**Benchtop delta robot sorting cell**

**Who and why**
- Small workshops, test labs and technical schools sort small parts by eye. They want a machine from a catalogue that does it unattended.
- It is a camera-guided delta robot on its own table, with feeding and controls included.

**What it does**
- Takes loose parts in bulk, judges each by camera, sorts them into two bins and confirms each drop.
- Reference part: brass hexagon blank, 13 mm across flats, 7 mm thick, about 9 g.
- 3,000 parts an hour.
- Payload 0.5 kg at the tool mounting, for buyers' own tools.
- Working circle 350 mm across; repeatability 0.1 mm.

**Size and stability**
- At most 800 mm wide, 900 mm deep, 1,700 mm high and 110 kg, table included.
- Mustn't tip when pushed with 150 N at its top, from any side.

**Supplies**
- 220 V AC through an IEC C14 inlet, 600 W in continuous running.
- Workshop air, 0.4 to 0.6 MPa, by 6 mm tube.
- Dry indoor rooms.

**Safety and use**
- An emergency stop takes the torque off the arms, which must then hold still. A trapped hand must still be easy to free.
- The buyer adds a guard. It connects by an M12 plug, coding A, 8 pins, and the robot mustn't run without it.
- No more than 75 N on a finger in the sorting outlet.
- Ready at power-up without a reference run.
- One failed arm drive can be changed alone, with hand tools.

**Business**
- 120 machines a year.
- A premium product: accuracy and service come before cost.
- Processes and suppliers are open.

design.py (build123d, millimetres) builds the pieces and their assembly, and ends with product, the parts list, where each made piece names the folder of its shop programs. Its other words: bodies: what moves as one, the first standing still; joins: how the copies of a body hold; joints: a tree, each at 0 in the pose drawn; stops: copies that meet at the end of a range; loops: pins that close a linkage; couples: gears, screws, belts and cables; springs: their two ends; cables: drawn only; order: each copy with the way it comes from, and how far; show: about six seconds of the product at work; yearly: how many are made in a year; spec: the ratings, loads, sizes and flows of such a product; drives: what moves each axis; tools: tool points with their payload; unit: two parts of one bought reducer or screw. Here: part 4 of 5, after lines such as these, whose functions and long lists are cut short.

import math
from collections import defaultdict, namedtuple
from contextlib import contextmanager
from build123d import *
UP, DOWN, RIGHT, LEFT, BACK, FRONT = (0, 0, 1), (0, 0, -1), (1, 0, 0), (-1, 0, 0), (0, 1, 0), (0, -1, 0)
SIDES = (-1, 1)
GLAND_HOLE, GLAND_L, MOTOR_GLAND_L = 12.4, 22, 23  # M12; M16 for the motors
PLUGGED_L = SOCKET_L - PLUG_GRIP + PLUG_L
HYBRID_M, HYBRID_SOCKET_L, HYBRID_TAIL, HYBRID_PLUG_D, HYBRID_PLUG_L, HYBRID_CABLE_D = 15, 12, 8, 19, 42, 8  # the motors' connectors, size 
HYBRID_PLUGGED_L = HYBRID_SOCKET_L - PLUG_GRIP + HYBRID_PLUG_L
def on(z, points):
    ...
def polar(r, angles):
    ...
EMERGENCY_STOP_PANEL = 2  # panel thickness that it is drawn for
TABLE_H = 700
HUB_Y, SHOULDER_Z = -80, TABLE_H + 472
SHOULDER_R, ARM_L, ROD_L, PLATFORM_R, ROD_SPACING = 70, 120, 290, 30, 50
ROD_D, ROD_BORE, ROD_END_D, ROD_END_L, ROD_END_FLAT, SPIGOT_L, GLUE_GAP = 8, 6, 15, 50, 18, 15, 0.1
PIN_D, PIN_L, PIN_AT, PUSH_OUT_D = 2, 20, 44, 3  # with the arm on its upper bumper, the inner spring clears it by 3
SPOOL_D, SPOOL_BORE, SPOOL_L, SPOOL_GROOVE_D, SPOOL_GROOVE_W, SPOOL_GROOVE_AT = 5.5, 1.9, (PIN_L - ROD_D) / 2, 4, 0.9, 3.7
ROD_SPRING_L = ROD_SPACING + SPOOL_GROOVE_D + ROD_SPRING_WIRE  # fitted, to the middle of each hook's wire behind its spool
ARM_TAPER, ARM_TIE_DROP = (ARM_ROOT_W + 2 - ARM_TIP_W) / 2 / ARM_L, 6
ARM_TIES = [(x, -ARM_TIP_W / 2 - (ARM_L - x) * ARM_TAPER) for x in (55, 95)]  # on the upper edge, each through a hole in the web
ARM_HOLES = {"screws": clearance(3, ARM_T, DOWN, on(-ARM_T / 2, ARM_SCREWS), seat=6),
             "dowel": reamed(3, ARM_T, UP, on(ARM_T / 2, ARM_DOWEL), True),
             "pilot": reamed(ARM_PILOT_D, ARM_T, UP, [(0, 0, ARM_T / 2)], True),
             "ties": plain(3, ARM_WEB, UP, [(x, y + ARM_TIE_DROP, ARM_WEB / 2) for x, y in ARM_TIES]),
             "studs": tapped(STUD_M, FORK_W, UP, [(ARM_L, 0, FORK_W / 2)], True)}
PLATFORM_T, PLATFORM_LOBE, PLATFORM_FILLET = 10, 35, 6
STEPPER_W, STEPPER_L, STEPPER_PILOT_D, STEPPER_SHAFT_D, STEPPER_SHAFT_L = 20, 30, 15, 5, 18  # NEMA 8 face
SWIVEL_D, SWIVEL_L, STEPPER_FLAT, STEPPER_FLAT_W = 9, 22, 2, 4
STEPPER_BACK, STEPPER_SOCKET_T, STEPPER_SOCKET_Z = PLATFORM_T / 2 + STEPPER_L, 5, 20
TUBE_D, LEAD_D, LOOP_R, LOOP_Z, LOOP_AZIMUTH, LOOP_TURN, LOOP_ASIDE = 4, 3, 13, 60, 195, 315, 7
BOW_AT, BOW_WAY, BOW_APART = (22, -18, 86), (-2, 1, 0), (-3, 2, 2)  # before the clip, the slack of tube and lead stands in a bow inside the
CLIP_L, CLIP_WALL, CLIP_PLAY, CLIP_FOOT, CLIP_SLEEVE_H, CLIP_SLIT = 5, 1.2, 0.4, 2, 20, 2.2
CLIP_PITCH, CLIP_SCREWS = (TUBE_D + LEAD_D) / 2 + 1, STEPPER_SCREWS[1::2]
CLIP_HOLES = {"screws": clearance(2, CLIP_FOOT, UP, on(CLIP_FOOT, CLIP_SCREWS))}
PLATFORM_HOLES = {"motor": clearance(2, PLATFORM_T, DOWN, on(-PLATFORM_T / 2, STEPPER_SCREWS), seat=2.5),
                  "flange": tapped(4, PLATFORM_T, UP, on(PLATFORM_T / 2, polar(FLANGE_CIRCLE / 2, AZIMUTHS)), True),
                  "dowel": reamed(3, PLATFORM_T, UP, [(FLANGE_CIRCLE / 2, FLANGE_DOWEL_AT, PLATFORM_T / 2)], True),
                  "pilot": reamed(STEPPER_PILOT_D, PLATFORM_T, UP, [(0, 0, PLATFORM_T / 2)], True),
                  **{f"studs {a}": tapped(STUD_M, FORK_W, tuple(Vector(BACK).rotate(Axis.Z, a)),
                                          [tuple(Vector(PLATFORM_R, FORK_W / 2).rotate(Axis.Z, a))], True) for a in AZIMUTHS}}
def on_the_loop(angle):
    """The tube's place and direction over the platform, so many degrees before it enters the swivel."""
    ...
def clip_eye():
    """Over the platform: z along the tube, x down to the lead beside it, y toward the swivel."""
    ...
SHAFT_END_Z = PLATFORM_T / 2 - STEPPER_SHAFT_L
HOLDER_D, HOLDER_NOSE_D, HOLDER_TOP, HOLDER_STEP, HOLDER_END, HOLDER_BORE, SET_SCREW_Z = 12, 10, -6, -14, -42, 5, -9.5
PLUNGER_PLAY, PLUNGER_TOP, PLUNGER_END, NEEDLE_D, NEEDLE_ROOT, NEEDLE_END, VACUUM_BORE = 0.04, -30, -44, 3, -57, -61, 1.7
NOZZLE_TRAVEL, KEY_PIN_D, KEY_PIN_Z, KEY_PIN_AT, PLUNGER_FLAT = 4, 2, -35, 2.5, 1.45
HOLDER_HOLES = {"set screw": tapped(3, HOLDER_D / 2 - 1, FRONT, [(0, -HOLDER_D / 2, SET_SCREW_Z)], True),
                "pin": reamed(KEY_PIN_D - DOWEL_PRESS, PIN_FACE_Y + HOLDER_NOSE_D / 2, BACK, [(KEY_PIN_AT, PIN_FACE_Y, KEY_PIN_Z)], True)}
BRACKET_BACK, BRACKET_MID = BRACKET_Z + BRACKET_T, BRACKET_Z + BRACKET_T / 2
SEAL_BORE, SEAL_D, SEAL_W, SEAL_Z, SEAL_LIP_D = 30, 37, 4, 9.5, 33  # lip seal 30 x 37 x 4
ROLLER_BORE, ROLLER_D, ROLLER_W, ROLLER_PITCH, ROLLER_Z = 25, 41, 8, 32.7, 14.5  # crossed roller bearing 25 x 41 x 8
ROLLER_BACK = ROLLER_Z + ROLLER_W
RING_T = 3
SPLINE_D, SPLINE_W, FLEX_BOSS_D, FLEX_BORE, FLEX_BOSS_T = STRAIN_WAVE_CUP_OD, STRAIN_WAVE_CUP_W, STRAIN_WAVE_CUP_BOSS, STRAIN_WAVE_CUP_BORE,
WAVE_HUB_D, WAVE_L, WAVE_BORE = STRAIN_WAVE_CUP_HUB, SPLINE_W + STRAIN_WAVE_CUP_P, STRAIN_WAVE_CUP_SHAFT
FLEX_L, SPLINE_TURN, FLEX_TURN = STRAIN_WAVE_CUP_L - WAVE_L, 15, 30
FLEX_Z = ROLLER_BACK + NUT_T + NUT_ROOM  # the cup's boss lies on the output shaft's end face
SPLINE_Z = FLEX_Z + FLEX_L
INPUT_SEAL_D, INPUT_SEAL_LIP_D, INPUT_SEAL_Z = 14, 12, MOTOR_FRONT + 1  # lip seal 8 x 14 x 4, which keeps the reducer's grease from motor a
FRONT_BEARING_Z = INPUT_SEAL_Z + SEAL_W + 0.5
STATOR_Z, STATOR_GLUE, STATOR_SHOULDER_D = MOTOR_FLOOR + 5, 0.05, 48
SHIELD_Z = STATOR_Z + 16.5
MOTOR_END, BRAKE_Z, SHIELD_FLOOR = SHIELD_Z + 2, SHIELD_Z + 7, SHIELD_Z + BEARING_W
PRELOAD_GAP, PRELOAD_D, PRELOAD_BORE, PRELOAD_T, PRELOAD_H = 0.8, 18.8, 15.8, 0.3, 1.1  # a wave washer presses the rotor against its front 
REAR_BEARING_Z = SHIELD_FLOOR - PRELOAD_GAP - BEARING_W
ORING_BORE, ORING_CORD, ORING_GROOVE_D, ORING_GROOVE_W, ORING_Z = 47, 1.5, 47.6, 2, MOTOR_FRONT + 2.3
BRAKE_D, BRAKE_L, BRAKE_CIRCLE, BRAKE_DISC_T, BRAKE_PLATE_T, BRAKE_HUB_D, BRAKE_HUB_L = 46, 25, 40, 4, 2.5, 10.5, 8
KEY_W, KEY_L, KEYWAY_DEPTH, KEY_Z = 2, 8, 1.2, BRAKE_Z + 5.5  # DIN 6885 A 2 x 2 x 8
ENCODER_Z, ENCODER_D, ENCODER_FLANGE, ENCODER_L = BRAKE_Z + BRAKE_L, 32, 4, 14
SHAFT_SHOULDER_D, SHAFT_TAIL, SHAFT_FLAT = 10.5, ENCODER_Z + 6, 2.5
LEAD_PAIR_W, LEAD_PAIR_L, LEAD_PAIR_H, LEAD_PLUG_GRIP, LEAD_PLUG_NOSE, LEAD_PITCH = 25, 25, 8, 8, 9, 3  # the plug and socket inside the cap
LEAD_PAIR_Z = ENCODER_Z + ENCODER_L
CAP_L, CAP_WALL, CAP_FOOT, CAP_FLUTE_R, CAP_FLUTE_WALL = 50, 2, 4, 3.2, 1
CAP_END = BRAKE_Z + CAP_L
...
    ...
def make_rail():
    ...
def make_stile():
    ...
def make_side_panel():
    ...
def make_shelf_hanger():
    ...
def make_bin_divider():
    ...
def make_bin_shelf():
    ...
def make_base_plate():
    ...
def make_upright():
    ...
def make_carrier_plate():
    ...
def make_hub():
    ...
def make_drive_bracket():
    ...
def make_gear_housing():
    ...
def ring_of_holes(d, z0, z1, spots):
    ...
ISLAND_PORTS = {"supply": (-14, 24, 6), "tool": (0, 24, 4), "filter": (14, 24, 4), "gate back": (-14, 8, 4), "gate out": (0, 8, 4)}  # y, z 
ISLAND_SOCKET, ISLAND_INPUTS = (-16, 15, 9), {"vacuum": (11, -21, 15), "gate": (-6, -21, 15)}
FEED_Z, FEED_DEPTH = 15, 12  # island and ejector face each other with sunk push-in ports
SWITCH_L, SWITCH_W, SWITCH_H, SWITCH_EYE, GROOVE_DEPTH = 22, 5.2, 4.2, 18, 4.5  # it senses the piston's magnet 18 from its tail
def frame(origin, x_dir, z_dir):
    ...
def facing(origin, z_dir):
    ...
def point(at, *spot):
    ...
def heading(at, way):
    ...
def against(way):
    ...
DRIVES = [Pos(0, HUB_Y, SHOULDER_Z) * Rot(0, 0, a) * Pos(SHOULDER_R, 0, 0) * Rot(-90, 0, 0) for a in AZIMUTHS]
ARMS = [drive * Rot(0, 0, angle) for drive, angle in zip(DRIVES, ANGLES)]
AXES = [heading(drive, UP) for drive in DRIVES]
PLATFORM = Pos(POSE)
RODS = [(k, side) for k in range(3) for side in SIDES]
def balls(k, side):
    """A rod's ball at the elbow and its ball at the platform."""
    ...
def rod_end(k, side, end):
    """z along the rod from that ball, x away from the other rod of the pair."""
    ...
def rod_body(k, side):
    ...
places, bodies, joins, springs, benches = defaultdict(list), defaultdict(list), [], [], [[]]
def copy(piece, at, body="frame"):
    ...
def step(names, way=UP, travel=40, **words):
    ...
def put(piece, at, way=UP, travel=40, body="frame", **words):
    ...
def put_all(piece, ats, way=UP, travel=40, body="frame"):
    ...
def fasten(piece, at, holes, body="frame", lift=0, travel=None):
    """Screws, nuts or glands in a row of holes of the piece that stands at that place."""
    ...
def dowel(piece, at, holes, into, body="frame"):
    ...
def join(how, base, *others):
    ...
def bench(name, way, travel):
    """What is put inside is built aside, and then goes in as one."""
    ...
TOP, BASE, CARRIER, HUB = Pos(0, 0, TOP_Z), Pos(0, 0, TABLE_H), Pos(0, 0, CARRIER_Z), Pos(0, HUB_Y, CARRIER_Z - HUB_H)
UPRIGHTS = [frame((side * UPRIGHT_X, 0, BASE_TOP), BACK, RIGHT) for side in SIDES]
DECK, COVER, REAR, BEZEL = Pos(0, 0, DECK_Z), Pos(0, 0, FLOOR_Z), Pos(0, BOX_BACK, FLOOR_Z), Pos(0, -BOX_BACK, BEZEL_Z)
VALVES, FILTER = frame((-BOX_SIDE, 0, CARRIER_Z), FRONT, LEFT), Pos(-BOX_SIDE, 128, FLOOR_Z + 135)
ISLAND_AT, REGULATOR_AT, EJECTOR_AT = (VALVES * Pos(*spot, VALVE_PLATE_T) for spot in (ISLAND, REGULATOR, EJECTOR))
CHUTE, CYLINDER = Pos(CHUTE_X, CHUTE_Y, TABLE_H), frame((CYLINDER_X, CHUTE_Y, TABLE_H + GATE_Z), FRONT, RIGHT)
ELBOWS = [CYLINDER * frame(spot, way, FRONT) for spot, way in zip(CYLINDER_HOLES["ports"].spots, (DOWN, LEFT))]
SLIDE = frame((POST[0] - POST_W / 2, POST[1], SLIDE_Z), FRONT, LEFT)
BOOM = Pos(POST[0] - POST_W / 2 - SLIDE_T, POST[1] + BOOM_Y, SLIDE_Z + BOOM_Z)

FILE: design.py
CAMERAS = [Pos(TRAY_CAMERA) * Rot(0, 0, 180), BOOM * Pos(BOOM_CAMERA, -(BOOM_T + CAMERA_W) / 2, -CAMERA_L / 2)]
STEPPER, SWIVEL, EYE = PLATFORM * Pos(0, 0, PLATFORM_T / 2), PLATFORM * Pos(0, 0, STEPPER_BACK), PLATFORM * clip_eye().location
FUSE_WAYS = ("supply", "drive 1", "drive 2", "drive 3")
RELAY_WAYS = ("coil", "stop 1", "stop 2", "reset", "torque 1", "torque 2", "feeder", "board", "guard 1", "guard 2")
TERMINAL_WAYS = ("supply", "computer", "controller", "screen", "fan", "relay", "guard", "feeder", "board", "earth 1", "earth 2", "earth 3", "earth 4")
DIN_DEVICES = {"Drive fuses": (-75, (25, 60, 60, FUSE_WAYS)), "Breaker": (-44, (36, 80, 72, ("L", "N"))), "Safety relay": (-3, (45, 90, 90, RELAY_WAYS)),
               "Terminals": (54, (68, 50, 45, TERMINAL_WAYS))}
GUARD_SOCKET = REAR * frame(REAR_HOLES["guard"].spots[0], RIGHT, BACK)
EARTHS = [frame((*EARTH_STUD, DECK_TOP), RIGHT, UP), REAR * frame(Vector(REAR_HOLES["earth"].spots[0]) - Vector(0, SHEET_T), DOWN, FRONT),
          BEZEL * frame(Vector(BEZEL_HOLES["earth"].spots[0]) - Vector(0, 0, SHEET_T), BACK, DOWN),
          COVER * frame(Vector(COVER_HOLES["earth"].spots[0]) - Vector(SHEET_T, 0), UP, LEFT), Pos(*FRAME_EARTH, FLOOR_Z)]
TIES_AT, TIE_TURN, WORKPIECES = (70, 185), -90, ((72, 62), (52, 84))  # from tie to tie the leads wind to the rod's inner side
# Each switch points to its own end of the barrel, and senses the piston there: a stroke apart, with 2.5 of groove to spare.
SWITCHES = [CYLINDER * frame((-side * (CYLINDER_W / 2 - GROOVE_DEPTH), 0, CYLINDER_L / 2 + side * (GATE_STROKE / 2 - SWITCH_EYE)), (-side, 0, 0), (0, 0, side))
            for side in SIDES]
MOTOR_SOCKETS = [drive * facing(CAP_HOLES["socket"].spots[0], DOWN) for drive in DRIVES]
PLUGS = {"valves": ISLAND_AT * facing(ISLAND_SOCKET, LEFT), "vibrator": Pos(0, 0, VIBRATOR_Z) * facing(VIBRATOR_SOCKET, RIGHT),
         **{f"feeder {name}": Pos(0, 0, FEEDER_Z) * Pos(spot) for name, spot in FEEDER_SOCKETS.items()}}


def build_table():
    top = put("Table top", TOP)
    quarters = [Pos(0, TABLE_Y) * Rot(0, 0, 90 * k) for k in range(4)]
    legs = put_all("Leg", [q * Pos(-TABLE_W / 2, -TABLE_W / 2, TOP_Z - LEG_L) for q in quarters], DOWN)
    join("weld", top, *legs)  # MIG fillets throughout
    rails = {}
    for height, sides in ((TOP_Z, (1, 2, 3)), (LOW_RAIL_TOP, (0, 1, 2, 3))):
        for k in sides:
            at = quarters[k] * frame((-RAIL_L / 2, LEG_T + RAIL_W / 2 - TABLE_W / 2, height - RAIL_H / 2), BACK, RIGHT)
            rails[height, k] = put("Rail", at, DOWN, 60 if height == TOP_Z else 140)
            join("weld", rails[height, k], legs[k], legs[(k + 1) % 4], *[top] * (height == TOP_Z))
    plates = [q * Pos(-TABLE_W / 2, -TABLE_W / 2, FOOT_PLATE_Z) for q in quarters]
    rear_plates = [plates[2], plates[3] * frame((0, 0, FOOT_PLATE_T), BACK, DOWN)]  # the left one lies the other way up
    for leg, plate in zip(legs, put_all("Foot plate", plates[:2], DOWN) + put_all("Rear foot plate", rear_plates, DOWN)):
        join("weld", leg, plate)
    skin = TABLE_W / 2 - LEG_T - SHEET_T
    panel = put("Side panel", frame((skin, 0, LOW_RAIL_TOP), BACK, RIGHT), LEFT)
    join("weld", legs[1], panel)
    join("weld", put("Stile", Pos(skin - RAIL_W / 2, STILE_Y, LOW_RAIL_TOP), LEFT), rails[TOP_Z, 1], rails[LOW_RAIL_TOP, 1], panel)
    hanger = put("Shelf hanger", frame((CHUTE_X, SHELF_BACK, TOP_Z - DROP), RIGHT, FRONT), DOWN)
    divider = put("Bin divider", frame((CHUTE_X + DIVIDER_T / 2, SHELF_BACK - DIVIDER_T, TOP_Z - DROP), FRONT, LEFT), DOWN)
    join("weld", top, hanger, divider)
    with_feet = [at * Pos(FOOT_AT, FOOT_AT, 0) for at in plates[:2]] + [Pos(*point(at, *REAR_FOOT)[:2], FOOT_PLATE_Z) for at in rear_plates]
    for k, at in enumerate(with_feet):
        with bench(f"foot {k + 1}", DOWN, 45):
            put("Levelling foot", at * Pos(0, 0, FOOT_H - FOOT_PLATE_Z))
            put("Nut M10", at * Pos(0, 0, -8.4), UP, 50)
    shelf = put("Bin shelf", Pos(CHUTE_X, 0, SHELF_Z), DOWN)
    fasten("Screw M4x16", Pos(CHUTE_X, 0, SHELF_Z), SHELF_HOLES["screws"])
    for side, colour in zip(SIDES, ("Red", "Green")):
        join("rests", shelf, put(f"{colour} bin", Pos(CHUTE_X + side * BIN_PITCH / 2, BIN_Y, SHELF_Z + SHELF_T), FRONT, 130))


def build_frame():
    with bench("frame", UP, 40):
        put("Base plate", BASE)
        for k, at in enumerate(UPRIGHTS):
            with bench(f"upright {k + 1}", UP, 40):
                upright = put("Upright", at)
                for end in ("foot dowels", "head dowels"):
                    dowel("Dowel 6x16", at, UPRIGHT_HOLES[end], upright)
        fasten("Screw M8x20", BASE, BASE_HOLES["uprights"])
        fasten("Screw M8x45", BASE, BASE_HOLES["toes"], lift=UPRIGHT_TOE_H, travel=60)
    fasten("Screw M6x16", BASE, BASE_HOLES["table"])
    put("Carrier plate", CARRIER)
    fasten("Screw M8x25", CARRIER, CARRIER_HOLES["uprights"])
    fasten("Motor gland", CARRIER, CARRIER_HOLES["motor glands"])
    fasten("Cable gland", CARRIER, CARRIER_HOLES["camera glands"])

def build_motor(k):
    at, back, rotor = DRIVES[k], AXES[k], f"rotor {k + 1}"
    front = against(back)

    def bearing(z):
        return step([copy("Bearing outer ring", at * Pos(0, 0, z)), copy("Bearing inner ring", at * Pos(0, 0, z), rotor)], back)

    housing = put("Motor housing", at)
    put("O ring", at * Pos(0, 0, ORING_Z), front, 10)
    join("press", housing, put("Input seal", at * Pos(0, 0, INPUT_SEAL_Z + SEAL_W) * Rot(180, 0, 0), back))  # its lip toward the grease
    bearing(FRONT_BEARING_Z)
    stack, *_ = step([copy(name, at * Pos(0, 0, STATOR_Z) * Rot(0, 0, STATOR_TURN)) for name in ("Stator", "Windings", "Motor leads")], back)
    join("glue", housing, stack)
    with bench(f"rotor {k + 1}", back, 50):
        shaft = put("Rotor shaft", at, body=rotor)
        join("glue", shaft, put("Rotor", at * Pos(0, 0, STATOR_Z), back, 60, rotor))
    bearing(REAR_BEARING_Z)
    put("Wave washer", at * Pos(0, 0, SHIELD_FLOOR - PRELOAD_GAP / 2), back)
    put("End shield", at, back)
    put("Key", at * Pos(0, 0, KEY_Z), heading(at, BACK), 10, rotor)
    step([copy("Brake", at * Pos(0, 0, BRAKE_Z)), copy("Brake disc", at * Pos(0, 0, BRAKE_Z), rotor)], back)
    fasten("Screw M3x30", at * Pos(0, 0, BRAKE_Z), BRAKE_HOLES["shield"])
    magnet, encoder = step([copy("Encoder magnet", at * Pos(0, 0, ENCODER_Z), rotor), copy("Encoder", at * Pos(0, 0, ENCODER_Z))], back)
    join("glue", shaft, magnet)
    fasten("Button screw M3x8", at * Pos(0, 0, ENCODER_Z), ENCODER_HOLES["ears"])
    join("glue", encoder, step([copy(name, at * Pos(0, 0, LEAD_PAIR_Z)) for name in ("Lead socket", "Lead plug")], back)[0])  # the socket is bedded in silicone
    with bench(f"cap {k + 1}", back, CAP_L + 5):
        put("Encoder cap", at)
        nut = copy("Socket nut", at * Pos(0, OUTLET_AT, CAP_END - OUTLET_L + OUTLET_WALL) * Rot(0, 0, 90))  # the outlet's walls keep it from turning
        benches[-1].append({"put": [nut], "path": [heading(at, move) for move in ((0, 0, 2), (0, -OUTLET_AT, 0), (0, 0, -CAP_L))]})
        put("Motor socket", MOTOR_SOCKETS[k], front, 10)
    fasten("Button screw M3x8", at, CAP_HOLES["screws"], travel=CAP_L + 10)
    wave = at * Pos(0, 0, SPLINE_Z) * Rot(0, 0, 180)
    put("Wave generator", wave, front, 20, rotor)
    put("Washer", at * Pos(0, 0, SPLINE_Z - 0.8), front, 10, rotor)
    fasten("Button screw M3x8", at, ROTOR_SHAFT_HOLES["end"], rotor, lift=1)
    for way, seat in ((FRONT, SHAFT_FLAT), (RIGHT, SHAFT_END_R)):
        fasten("Set screw", wave, WAVE_HOLES[way], rotor, lift=seat + 4 - WAVE_HUB_D / 2)


def build_drive(k):
    at, turning, back, arm = DRIVES[k], ARMS[k], AXES[k], f"arm {k + 1}"
    front = against(back)
    bracket = put("Drive bracket", at)
    join("press", bracket, put("Lip seal", at * Pos(0, 0, SEAL_Z), back))
    step([copy("Roller outer ring", at * Pos(0, 0, ROLLER_Z)), copy("Roller inner ring", at * Pos(0, 0, ROLLER_Z), arm)], back)
    with bench(f"output shaft {k + 1}", front, 40):  # its dowels are pressed in on the anvil, so that no bearing takes the force
        shaft = put("Output shaft", turning, body=arm)
        for end in ("dowel", "cup dowels"):
            dowel("Dowel 3x10", turning, OUTPUT_HOLES[end], shaft, arm)
    put("Bearing nut", turning * Pos(0, 0, ROLLER_BACK), back, body=arm)
    put("Gear housing", at, back)  # on flange sealant, which keeps the grease in
    fasten("Screw M4x16", at, BRACKET_HOLES["gear"])
    put("Flexspline", turning * Pos(0, 0, SPLINE_Z) * Rot(0, 0, FLEX_TURN), back, body=arm)
    put("Clamp ring", turning * Pos(0, 0, FLEX_Z + FLEX_BOSS_T + RING_T) * Rot(180, 0, 0), back, body=arm)
    fasten("Screw M3x12", turning, OUTPUT_HOLES["cup"], arm, lift=FLEX_BOSS_T + RING_T, travel=45)
    put("Circular spline", at * Pos(0, 0, SPLINE_Z) * Rot(0, 0, SPLINE_TURN), back)
    fasten("Screw M3x12", at, GEAR_HOUSING_HOLES["spline"], lift=SPLINE_W)
    with bench(f"motor {k + 1}", back, 30):
        build_motor(k)
    fasten("Screw M3x35", at, SHIELD_HOLES["ties"], travel=80)
    for x, y in BUMPERS:
        tip = at * Pos(x, y, BRACKET_BACK - 1 - BUMPER_PIN_L)
        pin = put("Bumper pin", tip, front, 14)
        join("press", pin, bracket, put("Bumper", tip, front, 14))
    link = put("Upper arm", turning, front, 20, arm)
    fasten("Screw M3x12", turning, ARM_HOLES["screws"], arm)
    if not k:
        slope = Rot(0, 0, math.degrees(math.atan(ARM_TAPER)))
        join("tie", link, *[put("Arm tie", turning * Pos(spot) * slope, body=arm, in_place="threaded") for spot in ARM_TIES])
    dowel("Dowel 4x14", at, BRACKET_HOLES["dowels"], bracket)


def build_tool():
    put("Platform", PLATFORM, body="platform")
    with bench("stepper", UP, 40):
        step([copy("Stepper", STEPPER, "platform"), copy("Stepper shaft", STEPPER * Rot(0, 0, -90), "spindle"), copy("Swivel", SWIVEL, "platform")])
        put("Tube clip", SWIVEL, body="platform")
        fasten("Screw M2x5", SWIVEL, CLIP_HOLES["screws"], "platform", travel=30)
    fasten("Screw M2x10", PLATFORM, PLATFORM_HOLES["motor"], "platform")
    with bench("nozzle", DOWN, 20):
        holder = put("Nozzle holder", PLATFORM, body="spindle")
        plunger = put("Nozzle plunger", PLATFORM, DOWN, 20, "plunger")
        join("press", holder, put("Dowel 2x8", PLATFORM * facing((KEY_PIN_AT, -4, KEY_PIN_Z), BACK), BACK, 12, "spindle"))
        join("press", plunger, put("Suction cup", PLATFORM, DOWN, 10, "plunger"))  # stretched over the needle
        spring = put("Nozzle spring", PLATFORM * Pos(0, 0, PLUNGER_TOP), UP, 20, "spindle")
    springs.append({"copy": spring, "from": ["spindle", point(PLATFORM, 0, 0, SHAFT_END_Z)], "to": ["plunger", point(PLATFORM, 0, 0, PLUNGER_TOP)]})
    fasten("Set screw", PLATFORM, HOLDER_HOLES["set screw"], "spindle", lift=STEPPER_FLAT + 4 - HOLDER_D / 2)


def build_linkage():
    with bench("hub", DOWN, 40):
        dowel("Dowel 6x16", HUB, HUB_HOLES["clock"], put("Hub", HUB))
    fasten("Screw M8x25", CARRIER, CARRIER_HOLES["hub"])
    for k in range(3):  # each drive comes and goes alone, by two screws and a plug
        with bench(f"drive {k + 1}", DOWN, 90):
            build_drive(k)
        fasten("Screw M6x50", HUB, HUB_HOLES["brackets"]._replace(spots=HUB_HOLES["brackets"].spots[k::3]), travel=100)
        put("Motor plug", MOTOR_SOCKETS[k], against(AXES[k]), 10)
    with bench("tool", DOWN, 40):
        build_tool()
    for k, side in RODS:
        out, body, ends = tuple(Vector(AXES[k]) * side), rod_body(k, side), [rod_end(k, side, end) for end in (0, 1)]
        for ball, owner in zip(balls(k, side), (f"arm {k + 1}", "platform")):
            put("Ball stud", facing(ball, out), out, 10, owner)
        with bench(body, heading(ends[0], RIGHT), 10):
            rod = put("Rod", ends[0], body=body)
            for n, end in enumerate(ends):
                with bench(f"{body}, end {n + 1}", heading(end, DOWN), 20):
                    socket = put("Rod end", end, body=body)
                    pin = put("Spring pin", end * facing((0, -PIN_L / 2, PIN_AT), BACK), heading(end, BACK), 20, body)
                    join("press", socket, pin, put("Liner", end * Rot(0, 90, 0), heading(end, LEFT), 10, body))
                    for way in (FRONT, BACK):
                        join("press", pin, put("Spring spool", end * facing((0, way[1] * ROD_D / 2, PIN_AT), way), heading(end, way), 10, body))
                join("glue", rod, socket)  # epoxy, in a length jig
        if (k, side) == (0, 1):
            join("tie", rod, *[put("Cable tie", ends[0] * Location((0, 0, z), (0, 0, a)), body=body, in_place="tied") for z, a in zip(TIES_AT, (0, TIE_TURN))])
    groove, behind = ROD_D / 2 + SPOOL_GROOVE_AT, (ROD_SPRING_L - ROD_SPACING) / 2
    for k in range(3):
        for end in (0, 1):
            for face in SIDES:
                hooks = [tuple(Vector(point(rod_end(k, side, end), 0, side * face * groove, PIN_AT)) + Vector(AXES[k]) * side * behind) for side in SIDES]
                spring = copy("Rod spring", frame(hooks[0], Vector(heading(rod_end(k, 1, end), BACK)).cross(Vector(AXES[k])), AXES[k]), rod_body(k, -1))
                benches[-1].append({"put": [spring], "path": [heading(rod_end(k, 1, end), move) for move in ((0, 8 * face, 0), (0, 0, 90), (0, 30 * face, 0))]})
                springs.append({"copy": spring, "from": [rod_body(k, -1), hooks[0]], "to": [rod_body(k, 1), hooks[1]]})


def build_camera(at):
    step([copy("Camera", at), copy("Camera plug", at)], heading(at, FRONT), 20)
    put("Lens", at, DOWN, 10)


def build_tray_camera():
    with bench("tray camera", DOWN, 30):
        put("Camera bracket", Pos(HANGER_ORIGIN))
        build_camera(CAMERAS[0])
        fasten("Button screw M3x8", Pos(HANGER_ORIGIN), CAMERA_BRACKET_HOLES["camera"])
    fasten("Screw M5x12", Pos(HANGER_ORIGIN), CAMERA_BRACKET_HOLES["carrier"], travel=180)


def build_earth(at, t, sheet):
    """A pressed-in stud, on which a toothed washer bites through the coat."""
    join("press", sheet, put("Earth stud", at * Pos(0, 0, -t), heading(at, DOWN), 15))
    for k, piece in enumerate(("Lock washer", "Ring terminal", "Nut M4")):
        put(piece, at * Pos(0, 0, k * LUG_T), heading(at, UP), 15)


def build_box():
    for k, piece in enumerate(("Lock washer", "Ring terminal")):
        put(piece, EARTHS[4] * Pos(0, 0, k * LUG_T), UP, 15)
    fasten("Button screw M4x8", CARRIER, CARRIER_HOLES["earth"], lift=2 * LUG_T)
    fasten("Standoff", CARRIER, CARRIER_HOLES["standoffs"])
    with bench("electrics", UP, 40):
        deck = put("Electronics plate", DECK)
        for row in ("rail", "units"):
            join("press", deck, *fasten("Clinch nut M4", DECK, DECK_HOLES[row]))
        join("press", deck, *put_all("Clinch standoff", [DECK * Pos(spot) for spot in DECK_HOLES["board"].spots], DOWN, 12))
        join("snap", deck, *fasten("Deck grommet", DECK, DECK_HOLES["grommets"]))
        rail = Pos(*DIN_RAIL, DECK_TOP)
        top_hat = put("DIN rail", rail)
        fasten("Button screw M4x8", rail, DIN_HOLES["screws"])
        for name, (x, _) in DIN_DEVICES.items():
            join("clamp", top_hat, put(name, rail * Pos(x, 0), RIGHT, DIN_L))
        for name, unit in UNITS.items():
            for place in unit.places:
                put(name, unit_place(*place))
                fasten("Button screw M4x8", unit_place(*place), unit_ears(unit), travel=130)
        build_earth(EARTHS[0], DECK_T, deck)
        put("IO board", Pos(*BOARD, DECK_TOP + BOARD_LIFT))
        fasten("Button screw M3x8", Pos(*BOARD, DECK_TOP + BOARD_LIFT), BOARD_HOLES["screws"])
    fasten("Button screw M4x8", DECK, DECK_HOLES["standoffs"])
    with bench("rear", BACK, 70):
        panel = put("Rear panel", REAR)
        for piece, row in (("Clinch nut M4", "floor nuts"), ("Clinch nut M4", "roof nuts"), ("Clinch nut M3", "inlet")):
            join("press", panel, *fasten(piece, REAR, REAR_HOLES[row]))
        fasten("Cable gland", REAR, REAR_HOLES["glands"])
        put_all("Gland nut", [REAR * facing(spot, FRONT) for spot in on_rear((0, 0), REAR_GLANDS.values(), -SHEET_T)], FRONT, 10)
        put("Guard socket", GUARD_SOCKET, BACK, 25)
        put("Socket nut", GUARD_SOCKET * facing((0, 0, -SHEET_T), DOWN), FRONT, 25)
        build_earth(EARTHS[1], SHEET_T, panel)
        put("Fan", REAR * frame((FAN[0], -SHEET_T, FAN[1]), RIGHT, BACK), FRONT)
        fasten("Button screw M4x8", REAR, REAR_HOLES["fan"])
        inlet = REAR * frame((INLET[0], 0, INLET[1]), RIGHT, BACK)
        put("Mains inlet", inlet, BACK, 60)
        fasten("Button screw M3x8", inlet, ring_of_holes(3.4, 0, 3, INLET_SCREWS)["bolts"])
        put("Air inlet", REAR * Pos(AIR_INLET[0], 0, AIR_INLET[1]), BACK)
        fasten("Button screw M3x8", REAR, REAR_HOLES["air"])
    fasten("Screw M4x25", CARRIER, CARRIER_HOLES["rear"])
    with bench("bezel", FRONT, 60):
        bezel = put("Bezel", BEZEL)
        build_earth(EARTHS[2], SHEET_T, bezel)
        join("press", bezel, put("Rocker switch", BEZEL * frame((-BOX_SIDE, VENT_Y, ROCKER_Z), UP, LEFT), LEFT, 20))
        join("glue", bezel, put("Lamp", BEZEL * facing(Vector(BEZEL_HOLES["lamp"].spots[0]) + Vector(RIGHT), LEFT), RIGHT, 10))
        stop = BEZEL * facing(BEZEL_HOLES["stop"].spots[0], RIGHT)
        step([copy("Stop button body", stop), copy("Stop button head", stop)], RIGHT)
        put("Stop button nut", stop * Pos(0, 0, EMERGENCY_STOP_PANEL - SHEET_T), LEFT)
        put("Stop button contacts", stop, LEFT)
        for name, spot in zip(BUTTONS, BEZEL_HOLES["buttons"].spots):
            button = BEZEL * frame(spot, BACK, RIGHT)
            put(name, button, RIGHT, 20)
            put(f"{name} nut", button * facing((0, 0, -SHEET_T), DOWN), LEFT, 20)
        join("glue", *step([copy(name, BEZEL * Pos(0, 0, SCREEN_Z)) for name in ("Screen", "Screen glass")], FRONT))
        fasten("Button screw M4x8", BEZEL, BEZEL_HOLES["screen"])
        strap = Pos(0, SEAM_Y, BOX_TOP - SHEET_T - STRAP_T)
        with bench("strap", BACK, 30):
            join("press", put("Roof strap", strap), *fasten("Clinch nut M4", strap, STRAP_HOLES["nuts"]))
        fasten("Button screw M4x8", BEZEL, BEZEL_HOLES["strap"])
    fasten("Button screw M4x8", BEZEL, BEZEL_HOLES["sill"])
    with bench("cover", UP, 220):
        cover = put("Cover", COVER)
        join("press", cover, *fasten("Clinch nut M4", COVER, COVER_HOLES["nuts"]))
        build_earth(EARTHS[3], SHEET_T, cover)
        put("Vacuum filter", FILTER, LEFT)
        fasten("Button screw M3x8", COVER, COVER_HOLES["filter"])
    fasten("Screw M4x25", CARRIER, CARRIER_HOLES["cover"])
    for row in ("rear", "strap"):
        fasten("Button screw M4x8", COVER, COVER_HOLES[row])
    put("Valve plate", VALVES, LEFT)
    fasten("Screw M5x12", VALVES, VALVE_PLATE_HOLES["carrier"])
    put("Valve island", ISLAND_AT, LEFT)
    step([copy("Regulator", REGULATOR_AT), copy("Regulator knob", REGULATOR_AT)], LEFT)
    step([copy("Ejector", EJECTOR_AT), copy("Silencer", EJECTOR_AT)], LEFT)
    fasten("Screw M3x35", VALVES, VALVE_PLATE_HOLES["units"], lift=VALVE_T, travel=40)
    put("Plug", PLUGS["valves"], BACK, 10)
    put_all("Cable clip", [Pos(UPRIGHT_X, BOX_BACK, BASE_TOP + z) for z in CLIP_HEIGHTS], BACK)
    fasten("Button screw M4x8", UPRIGHTS[1], UPRIGHT_HOLES["clips"], lift=1.5)


def build_feeder():
    plate, vibrator, hopper, tray = Pos(0, 0, BASE_TOP), Pos(0, 0, VIBRATOR_Z), Pos(0, 0, HOPPER_Z), Pos(0, TRAY_Y, TRAY_Z)
    with bench("vibrator", UP, 30):
        step([copy("Vibrator", vibrator), copy("Vibrator head", vibrator)])
        put_all("Rubber buffer", [vibrator * facing(spot, DOWN) for spot in VIBRATOR_HOLES["base"].spots], DOWN, 30)
        put("Hopper plate", plate, DOWN)
        fasten("Screw M6x16", plate, HOPPER_PLATE_HOLES["vibrator"])
    fasten("Screw M6x16", plate, HOPPER_PLATE_HOLES["base"])
    fasten("Rubber buffer", BASE, BASE_HOLES["buffers"])
    plate = Pos(0, 0, FEEDER_PLATE_Z)
    put("Feeder plate", plate, FRONT, 300)
    fasten("Screw M6x16", plate, FEEDER_PLATE_HOLES["buffers"])
    step([copy(name, Pos(0, 0, FEEDER_Z)) for name in ("Feeder", "Feeder screws")], UP, 12)
    fasten("Screw M5x12", Pos(0, 0, FEEDER_Z), FEEDER_HOLES["lugs"])
    weir = hopper * WEIR.location
    blade = weir * Pos(0, blade_at(WEIR_GAP), -SHEET_T)
    with bench("hopper", BACK, 200):
        put("Hopper", hopper)
        with bench("weir", UP, 90):
            join("press", put("Weir blade", blade), *fasten("Clinch nut M3", blade, BLADE_HOLES["nuts"]))
            put("Weir", weir, heading(weir, UP), 30)
            put_all("Thumb screw", [blade * Pos(spot) for spot in on(SHEET_T, BLADE_SCREWS)], heading(weir, UP), 10)
        for side in SIDES:
            fasten("Rivet", hopper, HOPPER_HOLES[side])
    fasten("Button screw M4x8", hopper, HOPPER_HOLES["trough"])
    for name, piece in (("feeder power", "Power plug"), ("feeder data", "Data plug"), ("vibrator", "Vibrator plug")):
        put(piece, PLUGS[name], heading(PLUGS[name], UP), 100)
    bowl = put("Tray", tray, FRONT, 200)
    for holes in TRAY_HOLES.values():
        fasten("Button screw M3x10", tray, holes)
    join("rests", bowl, *put_all("Workpiece", [Pos(x, y, WORKPIECE_Z) for x, y in WORKPIECES], UP, 25))

def build_station():
    with bench("post", UP, 20):
        post = put("Post", Pos(*POST, TABLE_H))
        with bench("slide", UP, 130):
            put("Camera slide", SLIDE)
            put("Camera boom", BOOM, LEFT)
            fasten("Screw M4x16", SLIDE, SLIDE_HOLES["boom"])
            build_camera(CAMERAS[1])
            fasten("Screw M3x16", BOOM, BOOM_HOLES["camera"])
        for _, z, _ in SLIDE_HOLES["post"].spots:
            put("Slot nut", SLIDE * Pos(0, z, -POST_LIP), UP, 130)
        fasten("Screw M6x20", SLIDE, SLIDE_HOLES["post"])
        join("press", post, put("Post cap", Pos(*POST, TABLE_H + POST_H), UP, 10))
    fasten("Screw M8x20", TOP, TOP_HOLES["post"])
    rear, front, stand = CHUTE * Pos(0, CHUTE_INSIDE / 2), CHUTE * Pos(0, -CHUTE_INSIDE / 2), Pos(CYLINDER_X, STAND_Y, TABLE_H)
    with bench("chute", UP, 20):
        put("Rear cheek", rear)
        step([copy("Chute wall", CHUTE * Rot(0, 0, a)) for a in (0, 180)] + [copy("Chute roof", CHUTE)], FRONT)
        fasten("Button screw M3x8", rear, REAR_CHEEK_HOLES["screws"])
        put("Front cheek", front, FRONT)
        fasten("Button screw M3x8", front, FRONT_CHEEK_HOLES["screws"])
    fasten("Screw M6x10", rear, REAR_CHEEK_HOLES["foot"])
    with bench("cylinder", LEFT, 30):
        put("Cylinder stand", stand)
        with bench("barrel", RIGHT, 40):
            barrel, _ = step([copy("Cylinder", CYLINDER), copy("Cylinder rod", CYLINDER, "gate")])
            join("clamp", barrel, *[put("Cylinder switch", at, heading(at, RIGHT), 10) for at in SWITCHES])
        fasten("Screw M5x12", stand, STAND_HOLES["cylinder"])
        put_all("Elbow", ELBOWS)
    fasten("Screw M6x10", stand, STAND_HOLES["foot"])
    gate = Pos(GATE_X, CHUTE_Y, TABLE_H + GATE_Z)
    benches[-1].append({"put": [copy("Gate washer", CYLINDER * Pos(0, 0, CYLINDER_L + CYLINDER_NOSE), "gate")], "path": [(5, 0, 0), (0, 0, 60)]})
    put("Gate", gate, UP, 60, "gate")
    fasten("Screw M6x20", gate, GATE_HOLES["screw"], "gate", travel=100)


build_table()
build_frame()
build_tray_camera()
build_linkage()
build_box()
build_feeder()
build_station()


# ---------------------------------------------------------------- cables and tubes

def cable(d, finish, *route):
    """route: (place, direction), with the body's name before them where it isn't the frame."""
    return {"d": d, "finish": finish, "through": [[body[0] if body else "frame", list(spot), list(Vector(way).normalized())] for *body, spot, way in route]}


def via(at, spot, way):
    return point(at, spot), heading(at, way)


def socket(unit, name, pin=0, n=0):
    """A named socket of a unit's copy n; pins count from its middle."""
    return point(unit_place(*unit.places[n]), unit.sockets[name] + 4 * pin, 0, unit.size[2] + SOCKET_H)


def terminal(name, side, way):
    x, (width, depth, height, ways) = DIN_DEVICES[name]
    return DIN_RAIL[0] + x + (ways.index(way) - (len(ways) - 1) / 2) * width / len(ways), DIN_RAIL[1] + side * 0.375 * depth, DECK_TOP + 0.7 * height


def fused(way):
    """The +48 V and the 0 V clamp of a way."""
    return [terminal("Drive fuses", side, way) for side in SIDES]


def plus(way):
    """A fused way has its +24 V clamp in front and its 0 V clamp behind."""
    return terminal("Terminals", -1, way)


def zero(way):
    return terminal("Terminals", 1, way)


def relay(side, way):
    return terminal("Safety relay", side, way)


def plug(name, pin=0):
    x, y = BOARD_PLUGS[name]
    return BOARD[0] + x + 1.75 * pin, BOARD[1] + y, DECK_TOP + BOARD_LIFT + BOARD_T


def plug_end(name):
    return via(PLUGS[name], (0, 0, PLUGGED_L), DOWN)


def arch(start, end, rise=24):
    """From one upward socket over the units to another."""
    a, b = Vector(start), Vector(end)
    way, level = Vector(b.X - a.X, b.Y - a.Y), max(a.Z, b.Z, DECK_TOP + 105)
    rise = min(rise, way.length / 2)
    flat = [Vector(p.X, p.Y, level + rise) + way.normalized() * side * rise for p, side in ((a, 1), (b, -1))]
    rising = [(start, UP)] + [((a.X, a.Y, level), UP)] * (level > a.Z + 1)
    falling = [((b.X, b.Y, level), DOWN)] * (level > b.Z + 1) + [(end, DOWN)]
    return rising + [(tuple(p), tuple(way)) for p in flat[:1 + ((flat[0] - flat[1]).length > 1)]] + falling


def wire(d, colour, start, end, rise=24):
    return cable(d, colour + " rubber", *arch(start, end, rise))


def pair(d, starts, ends, rise=24):
    """The red and the black core of a DC supply."""
    return [wire(d, colour, start, end, rise) for colour, start, end in zip(("red", "black"), starts, ends)]


def poles(unit, name="supply", n=0):
    return [socket(unit, name, pin, n) for pin in SIDES]


def gland(name, y):
    x, z = REAR_GLANDS[name]
    return x, BOX_BACK + y, FLOOR_Z + z


def to_the_gland(start, name):
    """From an upward socket to the inner end of a gland in the rear panel."""
    x, y, z = gland(name, -14)
    way = Vector(x - start[0], y - 30 - start[1]).normalized()
    knee = Vector(start[0], start[1], z) + way * 20
    rising = [(start, UP)] + [((*start[:2], z - 20), UP)] * (z - 20 > start[2] + 1)
    return rising + [(tuple(knee), tuple(way)), ((x, y, z), BACK)]


def through(name):
    return [(gland(name, y), BACK) for y in (-10, GLAND_L)]


CLIP_SEATS = dict(zip(("gate", "vibrator", "feeder data", "feeder power", "gate back", "gate out"), polar(4.6, range(0, 360, 60))))


def down_the_upright(name):
    dx, dy = CLIP_SEATS[name]
    return [((UPRIGHT_X - 15 + dx, BOX_BACK + 8.5 + dy, BASE_TOP + z), DOWN) for z in (CLIP_HEIGHTS[1] + 60, CLIP_HEIGHTS[0] - 10)]


def motor_cables(k):
    """The hybrid cable from the servo drive to the cap; inside it, each core from the cap's socket to the inner plug, and from the inner socket to its place."""
    at, (x, y) = DRIVES[k], MOTOR_GLANDS[k]
    found = [cable(HYBRID_CABLE_D, "black rubber", via(MOTOR_SOCKETS[k], (0, 0, HYBRID_PLUGGED_L), UP),
                   ((x, y, CARRIER_Z - MOTOR_GLAND_L), UP), *arch((x, y, DECK_TOP + 10), socket(SERVO_DRIVE, "motor", n=k), 36))]
    descent = ((8, -20.5, ENCODER_Z + 10), (-1, -0.45, -0.9))
    cores = [*[(1.4, colour, [descent, ((x / 2, -25.5, ENCODER_Z - 4), DOWN), ((1.15 * x, 1.2 * y, BRAKE_Z + 7), DOWN), ((x, y, BRAKE_Z + 2), (0, 1, -0.4))])
               for colour, (x, y, _) in zip(("brown", "black", "blue"), SHIELD_HOLES["leads"].spots)],
             *[(1.2, "red", [descent, ((1.7 * side, -27, ENCODER_Z - 3), DOWN), ((1.7 * side, -BRAKE_D / 2, ENCODER_Z - 13), (0, 1, -1))]) for side in SIDES],
             *[(2, "grey", [((13, -18, ENCODER_Z + 11 + side), (-1, -0.35, -0.4)), ((2, -ENCODER_D / 2, ENCODER_Z + 8 + side), (-1, 0.8, 0))]) for side in SIDES],
             (1.4, "grey", [descent, ((5, -27, ENCODER_Z - 3), DOWN), ((3.5, -25, BRAKE_Z + 9), DOWN), *[((*HALL_LEAD_ENTRY, z), DOWN) for z in (BRAKE_Z, SHIELD_Z)],
                            *[((*polar(r, [a])[0], STATOR_Z + z), (*polar(1, [a + 90])[0], 0)) for r, a, z in HALL_LEAD_WAY]])]
    for n, (d, colour, route) in enumerate(cores):
        y, z = LEAD_PITCH * (n // 2), LEAD_PAIR_Z + (LEAD_PAIR_H + LEAD_PITCH * SIDES[n % 2]) / 2
        ends = {side: [((side * LEAD_PAIR_L / 2, y, z), (side, 0, 0)), ((side * 21, y - 8.5, z), FRONT)] for side in SIDES}
        outlet = [((-6, -22, z), (0.6, -1, 0)), ((0, OUTLET_AT + 11, z), FRONT), ((0, OUTLET_AT, CAP_END - OUTLET_L + HYBRID_TAIL), DOWN)]
        found += [cable(d, colour + " rubber", *[via(at, *stop) for stop in stops]) for stops in (ends[-1] + outlet, ends[1] + route)]
    return found


def down_to_the_tool(d, side, seat):
    """Through the hub, past the first shoulder's axis, along its arm under two ties, round the elbow in a loop, down the rear rod under two more,
    and into its seat in the clip on the platform. 135 hang free between the last tie and the clip, for the rod's whole swing."""
    arm, rod = ARMS[0], rod_end(0, 1, 0)
    x, y, t = 4 * side, HUB_Y - 2, -14 + 2.5 * side
    winding = [(TIES_AT[0] - 6, 0, 0), (sum(TIES_AT) / 2, TIE_TURN / 2, -0.13), (TIES_AT[1] + 4, TIE_TURN, 0)]
    return [((x, y, DECK_TOP + 10), DOWN), ((x, y, CARRIER_Z - HUB_H), DOWN), via(DRIVES[0], (-38, -10 - 3 * side, t - 2), (1, 0.2, -0.1)),
            ("arm 1", *via(arm, (8, -7, t), (1, -0.25, 0))), ("arm 1", *via(arm, (32, -13.5, t + 6), (1, 0, 0.55))),
            *[("arm 1", *via(arm, (along + lead, edge + lead * ARM_TAPER - d / 2 - 0.1, 1.8 * side), (1, ARM_TAPER, 0))) for (along, edge), lead in zip(ARM_TIES, (-3, 3))],
            ("arm 1", *via(arm, (ARM_L + 6, -15, 7 + 2 * side), (1, 0, 0.4))), ("arm 1", *via(arm, (ARM_L + 26, 4, 20 + 2.5 * side), (0, 1, 0.5))),
            *[("rod 2", *via(rod * Rot(0, 0, a), (6.4, 1.8 * side, z), (0, twist, 1))) for z, a, twist in winding],
            ("platform", *via(PLATFORM, Vector(BOW_AT) + Vector(BOW_APART) * side, BOW_WAY)),
            *[("platform", *via(EYE, (seat, 0, z), UP)) for z in (-CLIP_L, 0)]]


def to_the_guard(colour, start, pin):
    """From a clamp on the rail to a solder tag of the guard's socket."""
    x, y, z = end = point(GUARD_SOCKET, *GUARD_PINS[pin], -GUARD_TAIL - GUARD_TAGS)
    return cable(1.5, colour + " rubber", *arch(start, (x, y - 10, z + 10), 12), (end, BACK))


def to_the_button(name, start, side):
    return to_the_bezel(1.5, start, point(BEZEL, BOX_SIDE - BUTTON_DEEP, VENT_Y, BUTTONS[name] + 2.5 * side), (0.6, -1, -0.3))


def island_port(name):
    y, z, _ = ISLAND_PORTS[name]
    return point(ISLAND_AT, -23, y, z)


def to_the_gate(name, start, rise, *ending):
    """From the valve island across the box's back, down the right upright and along the base."""
    z, lane = start[-1][0][2], 129 + CLIP_SEATS[name][0] / 2
    return cable(4, "black rubber", *start, ((-BOX_SIDE + 20, BOX_BACK + 14, z - 14), RIGHT), ((60, BOX_BACK + 12, z - 32), RIGHT), *down_the_upright(name),
                 *[((lane, y, BASE_TOP + rise), FRONT) for y in (170, -20)], *ending)


def gate_tube(name, rise, *ending):
    x, y, z = island_port(name)
    return to_the_gate(name, [((x, y, z), BACK), ((x, BOX_BACK - 8, z - 8), BACK)], rise, *ending)


SWITCH_JOINT = (CYLINDER_X - 22, STAND_Y - 12, TABLE_H + 45)  # where the two switches' leads join their cable


def switch_lead(n, *route):
    return cable(3, "white rubber", via(SWITCHES[n], (SWITCH_H, 0, 2), RIGHT), *route, (SWITCH_JOINT, DOWN))


def elbow_mouth(n):
    return via(ELBOWS[n], (18.5, 0, 12), LEFT)


def inlet_tab(dx):
    return INLET[0] + dx, BOX_BACK - 50, FLOOR_Z + INLET[1]


def mains(colour, dx, end):
    x, y, z = start = inlet_tab(dx)
    way = Vector(end[0] - x, end[1] - y + 25).normalized()
    across = [((x - 25, y - 25, z), tuple(way))] * (end[0] < x - 30)
    return cable(3, colour + " rubber", (start, FRONT), *across, ((*end[:2], z - 30), DOWN), (end, DOWN))


def to_the_bezel(d, start, end, way, colour="grey"):
    top = DECK_TOP + 150
    toward = Vector(end[0] - start[0], end[1] - start[1]).normalized()
    return cable(d, colour + " rubber", (start, UP), ((*start[:2], max(start[2] + 2, top - 24)), UP), (tuple(Vector(*start[:2], top) + toward * 24), tuple(toward)),
                 (tuple(Vector(*end[:2], top - 10) - Vector(way) * 30), tuple(toward + Vector(0, 0, -0.6))), (end, way))


def earth(n, *route):
    return cable(3, "green rubber", *route, via(EARTHS[n], (17, 0, LUG_T + 2.3), LEFT))


def to_the_feeder(d, name, bow, *start, ending=()):
    x, y, z = gland(name, GLAND_L + bow)
    return cable(d, "black rubber", *start, *through(name), ((x, y, z - bow), DOWN), *down_the_upright(name), *ending, plug_end(name))


# Rails: 220 V AC, 7 A at most: inlet with filter, fuse and switch, then the two-pole breaker, from which each supply has live and neutral.
#   Earth: from the terminals by wires of their own to both supplies, electronics plate, rear panel, bezel, cover and carrier plate; the cover's has
#   slack to lift it off.
#   48 V, 21 A (Supply 48 V): by 4 mm2 to the drive fuses, and from a fuse of T 6.3 A by 1 mm2 to each of three servo drives, which gives its motor
#   3.4 A rated and 10 A peak. Each takes 2 A at rated torque and 5.6 A at peak torque, both at full speed: 290 W and 810 W in all.
#   24 V, 14.6 A (Supply 24 V, by the fused terminals, each with its 0 V clamp), 240 W in all: computer, screen, motion controller, fan, safety
#   relay and the guard's own switch; behind the relay, the brakes, the feeder, the stepper drive and the I/O board with its valves and the vibrator.
# The servo drives are wired alike: motor, supply, bus in, bus out and safety. One screened hybrid cable, with a plug at the drive's cap, reaches the motor
#   (3 x 0.75 mm2), Hall sensors, brake (24 V, 0.3 A) and encoder; a second plug under the cap lets that come off. The motion controller commands
#   the drives by EtherCAT, and the stepper drive by step and direction, which reaches J4 by the lead along the first arm.
#   The encoders count the motors' turns without power, so each arm's angle is known at power-up and none has to move for it. The zero is stored
#   once, with the arms set level.
# Two inputs of two channels each hold the safety relay: the stop button, and the guard socket, which also gives 24 V to the door switch or light curtain
#   of the user's guard. With that socket open the robot doesn't run. The relay closes again only when the reset button is pressed and let go.
#   Its four contacts feed the drives' two torque-off channels (the brakes close with them), the feeder, and the stepper drive and I/O board.
#   All valves are then shut and the cylinder vented, so the gate stops where it is and can be pushed aside.
#   The release button takes 24 V from before the relay to each drive's release input: while it is held, the three brakes (0.9 A) are open with the
#   torque still off, and the arms can be pushed away by hand.
# The I/O board switches the four valves (vacuum, blow-off, gate out, gate back) and the vibrator, and reads the vacuum switch and the cylinder's two
#   switches, all but the vibrator through the valve island's socket; no part is dropped until the gate's switch answers. The computer powers and reads both cameras
#   by Ethernet, and runs the feeder by RS-485. The rocker switch starts the computer, and the lamp shows its state.
#   Cables that pass a gland get their inner plugs after threading. Their outer plugs are M12, to IEC 61076-2-101 and -111, and none fits another's
#   socket: coding A with 12 pins on the valve island, T for the feeder's supply, B for its RS-485, and A with 4 pins on the vibrator.
# Air: inlet, regulator at 0.5 MPa, valve island. A 3/2 valve drives the ejector, which draws on the nozzle through filter and island. Blow-off enters
#   that line by a 2/2 valve, which has no exhaust and so holds the vacuum when off, and a needle throttle set to 2 l/min. Reduced to 0.2 MPa, air
#   goes to a 3/2 valve for each end of the gate's cylinder, whose elbows throttle the outflow to 300 mm/s.
# Signal cables are drawn without their cores, and the plugs in the box are left out
cables = [
    mains("brown", -14, terminal("Breaker", 1, "L")), mains("blue", -8, terminal("Breaker", 1, "N")), mains("green", -2, terminal("Terminals", -1, "earth 1")),
    *[wire(3, colour, start, socket(supply, "mains", pin))
      for supply, way in ((SUPPLY_48, "earth 2"), (SUPPLY_24, "earth 3"))
      for colour, pin, start in (("brown", -1, terminal("Breaker", -1, "L")), ("blue", 0, terminal("Breaker", -1, "N")), ("green", 1, terminal("Terminals", 1, way)))],
    earth(0, (terminal("Terminals", -1, "earth 2"), UP), ((113, 115, DECK_TOP + 45), (-0.2, -1, 0)), ((109, 104, DECK_TOP + 24), (-0.1, 0, -1))),
    earth(1, (terminal("Terminals", 1, "earth 1"), UP), ((100, 178, DECK_TOP + 44), (-0.6, 1, -0.3)), ((82, 206, DECK_TOP + 42), (-0.4, 1, 0.4))),
    earth(2, (terminal("Terminals", -1, "earth 3"), UP), ((120, 122, BOX_TOP - 45), UP), ((119, 92, BOX_TOP - 12), FRONT), ((110, -150, BOX_TOP - 8), FRONT)),
    earth(3, (terminal("Terminals", 1, "earth 4"), UP), ((108, 150, BOX_TOP - 45), UP), ((126, 160, BOX_TOP - 14), (1, 0.5, 0)), ((146, 186, BOX_TOP - 50), DOWN)),
    earth(4, *arch(terminal("Terminals", -1, "earth 4"), (62, -183, FLOOR_Z + 22), 42)),
    *pair(4, poles(SUPPLY_48, "out"), fused("supply"), 30),
    *[core for k in range(3) for core in pair(2.5, fused(f"drive {k + 1}"), poles(SERVO_DRIVE, n=k), 44)],
    *pair(3, poles(SUPPLY_24, "out"), (plus("supply"), zero("supply"))),
    *[core for way, ends in (("computer", poles(COMPUTER)), ("controller", poles(CONTROLLER)), ("relay", (relay(1, "coil"), relay(-1, "coil"))))
      for core in pair(2, (plus(way), zero(way)), ends, 28)],
    *[to_the_bezel(2, start, point(BEZEL, x, SCREEN_BODY[2] + 6, SCREEN_Z + 46), FRONT, colour) for colour, start, x in (("red", plus("screen"), 26), ("black", zero("screen"), 30))],
    *[cable(1.5, colour + " rubber", (start, UP), ((*start[:2], FLOOR_Z + 95), UP), ((start[0] - 6, 195, FLOOR_Z + z), (-0.4, 1, 0)),
            ((FAN[0] + FAN_W / 2, BOX_BACK - 14, FLOOR_Z + z), LEFT)) for colour, start, z in (("red", plus("fan"), 122), ("black", zero("fan"), 119))],
    *[wire(2, "red", plus(way), relay(1, contact)) for way, contact in (("relay", "torque 1"), ("relay", "torque 2"), ("feeder", "feeder"), ("board", "board"))],
    *[wire(1.5, colour, start, socket(SERVO_DRIVE, "safety", pin, k), 38) for k in range(3)
      for colour, pin, start in (("yellow", -1.5, relay(-1, "torque 1")), ("yellow", -0.5, relay(-1, "torque 2")), ("black", 0.5, zero("relay")))],
    to_the_button("Release button", plus("relay"), -1), to_the_button("Release button", socket(SERVO_DRIVE, "safety", 1.5), 1),
    *[wire(1.5, "grey", socket(SERVO_DRIVE, "safety", 1.5, k), socket(SERVO_DRIVE, "safety", 1.5, k + 1)) for k in (0, 1)],
    *[to_the_guard(colour, start, pin) for pin, (colour, start) in enumerate(
        [("red", plus("guard")), ("black", zero("guard")), *[("yellow", relay(side, way)) for way in ("guard 1", "guard 2") for side in SIDES]])],
    *[core for ends in (poles(STEPPER_DRIVE), [plug("supply", pin) for pin in SIDES]) for core in pair(2, (relay(-1, "board"), zero("board")), ends, 32)],
    *[cable(2, colour + " rubber", *to_the_gland(start, "feeder power"), through("feeder power")[0]) for colour, start in (("red", relay(-1, "feeder")), ("black", zero("feeder")))],
    *[to_the_bezel(1.5, relay(side, way), point(BEZEL, BOX_SIDE - 34, VENT_Y + 6.5 * side, STOP_Z + block), (0.2, -1, 0))
      for way, block in (("stop 1", -4.4), ("stop 2", 4.4)) for side in SIDES],
    *[to_the_button("Reset button", relay(side, "reset"), side) for side in SIDES],
    wire(4, "orange", socket(COMPUTER, "bus"), socket(CONTROLLER, "computer"), 34), wire(4, "orange", socket(CONTROLLER, "bus"), socket(SERVO_DRIVE, "bus in")),
    *[wire(4, "orange", socket(SERVO_DRIVE, "bus out", n=k), socket(SERVO_DRIVE, "bus in", n=k + 1)) for k in (0, 1)],
    wire(3, "grey", socket(CONTROLLER, "steps"), socket(STEPPER_DRIVE, "steps")), wire(5, "grey", socket(CONTROLLER, "board"), plug("controller"), 30),
    to_the_bezel(5, socket(COMPUTER, "screen"), point(BEZEL, 0, SCREEN_BODY[2] + 6, SCREEN_Z + 46), FRONT),
    *[to_the_bezel(1.5, tuple(Vector(socket(COMPUTER, "panel")) + Vector(3 * side, row)), point(BEZEL, x - BOX_SIDE, y, z + side * pitch / 2), (-0.8, -1, -0.3))
      for row, x, y, z, pitch in ((3, 17.1, VENT_Y, ROCKER_Z, 7), (-3, 6.5, 14, LAMP_Z, 2)) for side in SIDES],
    *[lead for k in range(3) for lead in motor_cables(k)],
    cable(LEAD_D, "black rubber", *arch(socket(STEPPER_DRIVE, "motor"), (-4, HUB_Y - 2, DECK_TOP + 40)), *down_to_the_tool(LEAD_D, -1, CLIP_PITCH),
          ("platform", *via(EYE, (CLIP_PITCH, 0, CLIP_L), UP)), ("platform", *via(STEPPER, (-STEPPER_W / 2 - 3, 2, STEPPER_L), (-0.2, -0.2, -1))),
          ("platform", *via(STEPPER, (-(STEPPER_W + STEPPER_SOCKET_T) / 2, 0, STEPPER_SOCKET_Z), DOWN))),
    cable(TUBE_D, "white plastic", (gland("vacuum", GLAND_L), FRONT), (gland("vacuum", -20), FRONT), ((-10, -50, gland("vacuum", 0)[2]), (0.4, -1, 0)),
          ((4, HUB_Y - 2, DECK_TOP + 100), DOWN), *down_to_the_tool(TUBE_D, 1, 0),
          *[("platform", *via(PLATFORM, *on_the_loop(LOOP_TURN * n / 12))) for n in range(11, -1, -1)], ("platform", *via(SWIVEL, (0, 0, SWIVEL_L - 2), DOWN))),
    cable(4, "black rubber", (island_port("tool"), BACK), ((-176, BOX_BACK - 5, FLOOR_Z + 42), (0.3, 1, 0.1)), ((-140, BOX_BACK + 36, FLOOR_Z + 95), (0.3, 0.2, 1)),
          (tuple(Vector(gland("vacuum", GLAND_L + 18)) - Vector(0, 0, 18)), UP), (gland("vacuum", GLAND_L), FRONT)),
    cable(5, "black rubber", *to_the_gland(plug("valves"), "valves"), *through("valves"), (tuple(Vector(gland("valves", GLAND_L + 22)) - Vector(0, 0, 22)), DOWN),
          ((-140, BOX_BACK + 36, FLOOR_Z + 66), (-1, -0.6, -0.7)), plug_end("valves")),
    cable(6, "black rubber", (point(REAR, AIR_INLET[0], 10, AIR_INLET[1] + 24), UP), ((-142, 250, FLOOR_Z + 122), (-1, 0.2, 0)),
          ((-174, 226, FLOOR_Z + 100), (-0.1, -1, -0.6)), via(REGULATOR_AT, (-21, 0, 8), RIGHT)),
    cable(6, "black rubber", via(REGULATOR_AT, (-21, 0, 23), LEFT), ((-183, 290, FLOOR_Z + 72), BACK), ((-183, 372, FLOOR_Z + 34), DOWN),
          ((-184, 285, FLOOR_Z - 12), FRONT), (island_port("supply"), (0, -1, 0.2))),
    cable(4, "black rubber", via(ISLAND_AT, (16 - FEED_DEPTH, 0, FEED_Z), RIGHT), via(EJECTOR_AT, (FEED_DEPTH - 18, ISLAND[1] - EJECTOR[1], FEED_Z), RIGHT)),
    cable(4, "white plastic", via(EJECTOR_AT, (5, 35, 10), BACK), ((-168, 80, FLOOR_Z + 112), UP), via(FILTER, (-10, -27, 0), BACK)),
    cable(4, "black rubber", via(FILTER, (-10, 27, 0), BACK), ((-174, 212, FLOOR_Z + 118), DOWN), ((-184, 182, FLOOR_Z + 58), (0, -0.8, -1)), (island_port("filter"), FRONT)),
    gate_tube("gate back", 5, ((40, -120, BASE_TOP + 3), (-1, -0.3, 0)), ((-60, -165, TABLE_H + 50), (-0.3, -0.4, 1)), ((-50, -225, TABLE_H + 150), (0.2, -1, 0.2)), elbow_mouth(1)),
    gate_tube("gate out", 10, ((60, -135, BASE_TOP + 8), (-1, -0.4, 0)), ((-110, -172, TABLE_H + 3), (-1, -0.2, 0)), ((-160, -235, TABLE_H + 3), FRONT),
              ((-150, -292, TABLE_H + 70), UP), elbow_mouth(0)),
    to_the_gate("gate", [via(ISLAND_AT, Vector(ISLAND_INPUTS["gate"]) + Vector(0, -4), FRONT), via(ISLAND_AT, (-22, -39, 15), LEFT), via(ISLAND_AT, (-90, -39, 15), LEFT)], 15,
                ((50, -128, BASE_TOP + 14), (-1, -0.4, 0)), ((-85, -180, TABLE_H + 3), (-1, -0.6, 0)), ((SWITCH_JOINT[0], SWITCH_JOINT[1] + 24, TABLE_H + 6), (0, -1, 0.3)),
                (SWITCH_JOINT, UP)),
    switch_lead(0, (point(CYLINDER, 31, -14, 31), (-0.3, 0, 1)), (point(CYLINDER, 8, -44, -4), (-0.5, 1, 0)), (point(CYLINDER, -36, -14, -18), (-0.1, 0.5, -1))),
    switch_lead(1, (point(CYLINDER, -33, -12, 24), (-0.4, 0, 1)), (point(CYLINDER, -40, -30, -2), LEFT), (point(CYLINDER, -50, -4, -22), DOWN)),
    cable(2.5, "black rubber", via(EJECTOR_AT, (20, -16, 15), FRONT), via(EJECTOR_AT, (9, -42, 15), LEFT), via(ISLAND_AT, (19, -33, 15), LEFT),
          via(ISLAND_AT, Vector(ISLAND_INPUTS["vacuum"]) + Vector(0, -4), BACK)),
    cable(4.5, "black rubber", *arch(socket(COMPUTER, "tray camera"), (*CAMERA_GLANDS[0], DECK_TOP + 10), 36), ((*CAMERA_GLANDS[0], CARRIER_Z - GLAND_L), DOWN),
          ((15, 81, CARRIER_Z - 37), (-0.2, -1, 0)), ((11.5, 67, CARRIER_Z - 24), UP), ((8, 53, CARRIER_Z - 11), (-0.2, -1, 0)), via(CAMERAS[0], (0, 0, CAMERA_L + 20), DOWN)),
    cable(4.5, "black rubber", *arch(socket(COMPUTER, "station camera"), (*CAMERA_GLANDS[1], FLOOR_Z + 40), 48), ((*CAMERA_GLANDS[1], CARRIER_Z - GLAND_L), DOWN),
          ((48, -222, CARRIER_Z - 38), (-0.6, -0.8, 0.3)), ((14, -262, CARRIER_Z - 18), (-0.6, -0.8, 0)), via(CAMERAS[1], (0, 0, CAMERA_L + 20), DOWN)),
    to_the_feeder(5, "feeder power", 18),
    to_the_feeder(3.5, "feeder data", 24, *to_the_gland(socket(COMPUTER, "feeder"), "feeder data")),
    to_the_feeder(4, "vibrator", 30, *to_the_gland(plug("vibrator"), "vibrator"), ending=[((158, 260, VIBRATOR_Z + 68), DOWN)]),
]

# ---------------------------------------------------------------- assembly and product

def copies(piece, shape):
    return [at * shape for at in places[piece]]


if __name__ == "__main__":
    assembly = Compound(children=[
        *copies("Table top", make_table_top()),  # Table top
        *copies("Leg", make_leg()),  # Leg
        *copies("Foot plate", make_foot_plate()),  # Foot plate
        *copies("Rear foot plate", make_rear_foot_plate()),  # Rear foot plate
        *copies("Rail", make_rail()),  # Rail
        *copies("Stile", make_stile()),  # Stile
        *copies("Side panel", make_side_panel()),  # Side panel
        *copies("Shelf hanger", make_shelf_hanger()),  # Shelf hanger
        *copies("Bin divider", make_bin_divider()),  # Bin divider
        *copies("Bin shelf", make_bin_shelf()),  # Bin shelf
        *copies("Base plate", make_base_plate()),  # Base plate
        *copies("Upright", make_upright()),  # Upright
        *copies("Carrier plate", make_carrier_plate()),  # Carrier plate
        *copies("Hub", make_hub()),  # Hub
        *copies("Drive bracket", make_drive_bracket()),  # Drive bracket
        *copies("Gear housing", make_gear_housing()),  # Gear housing
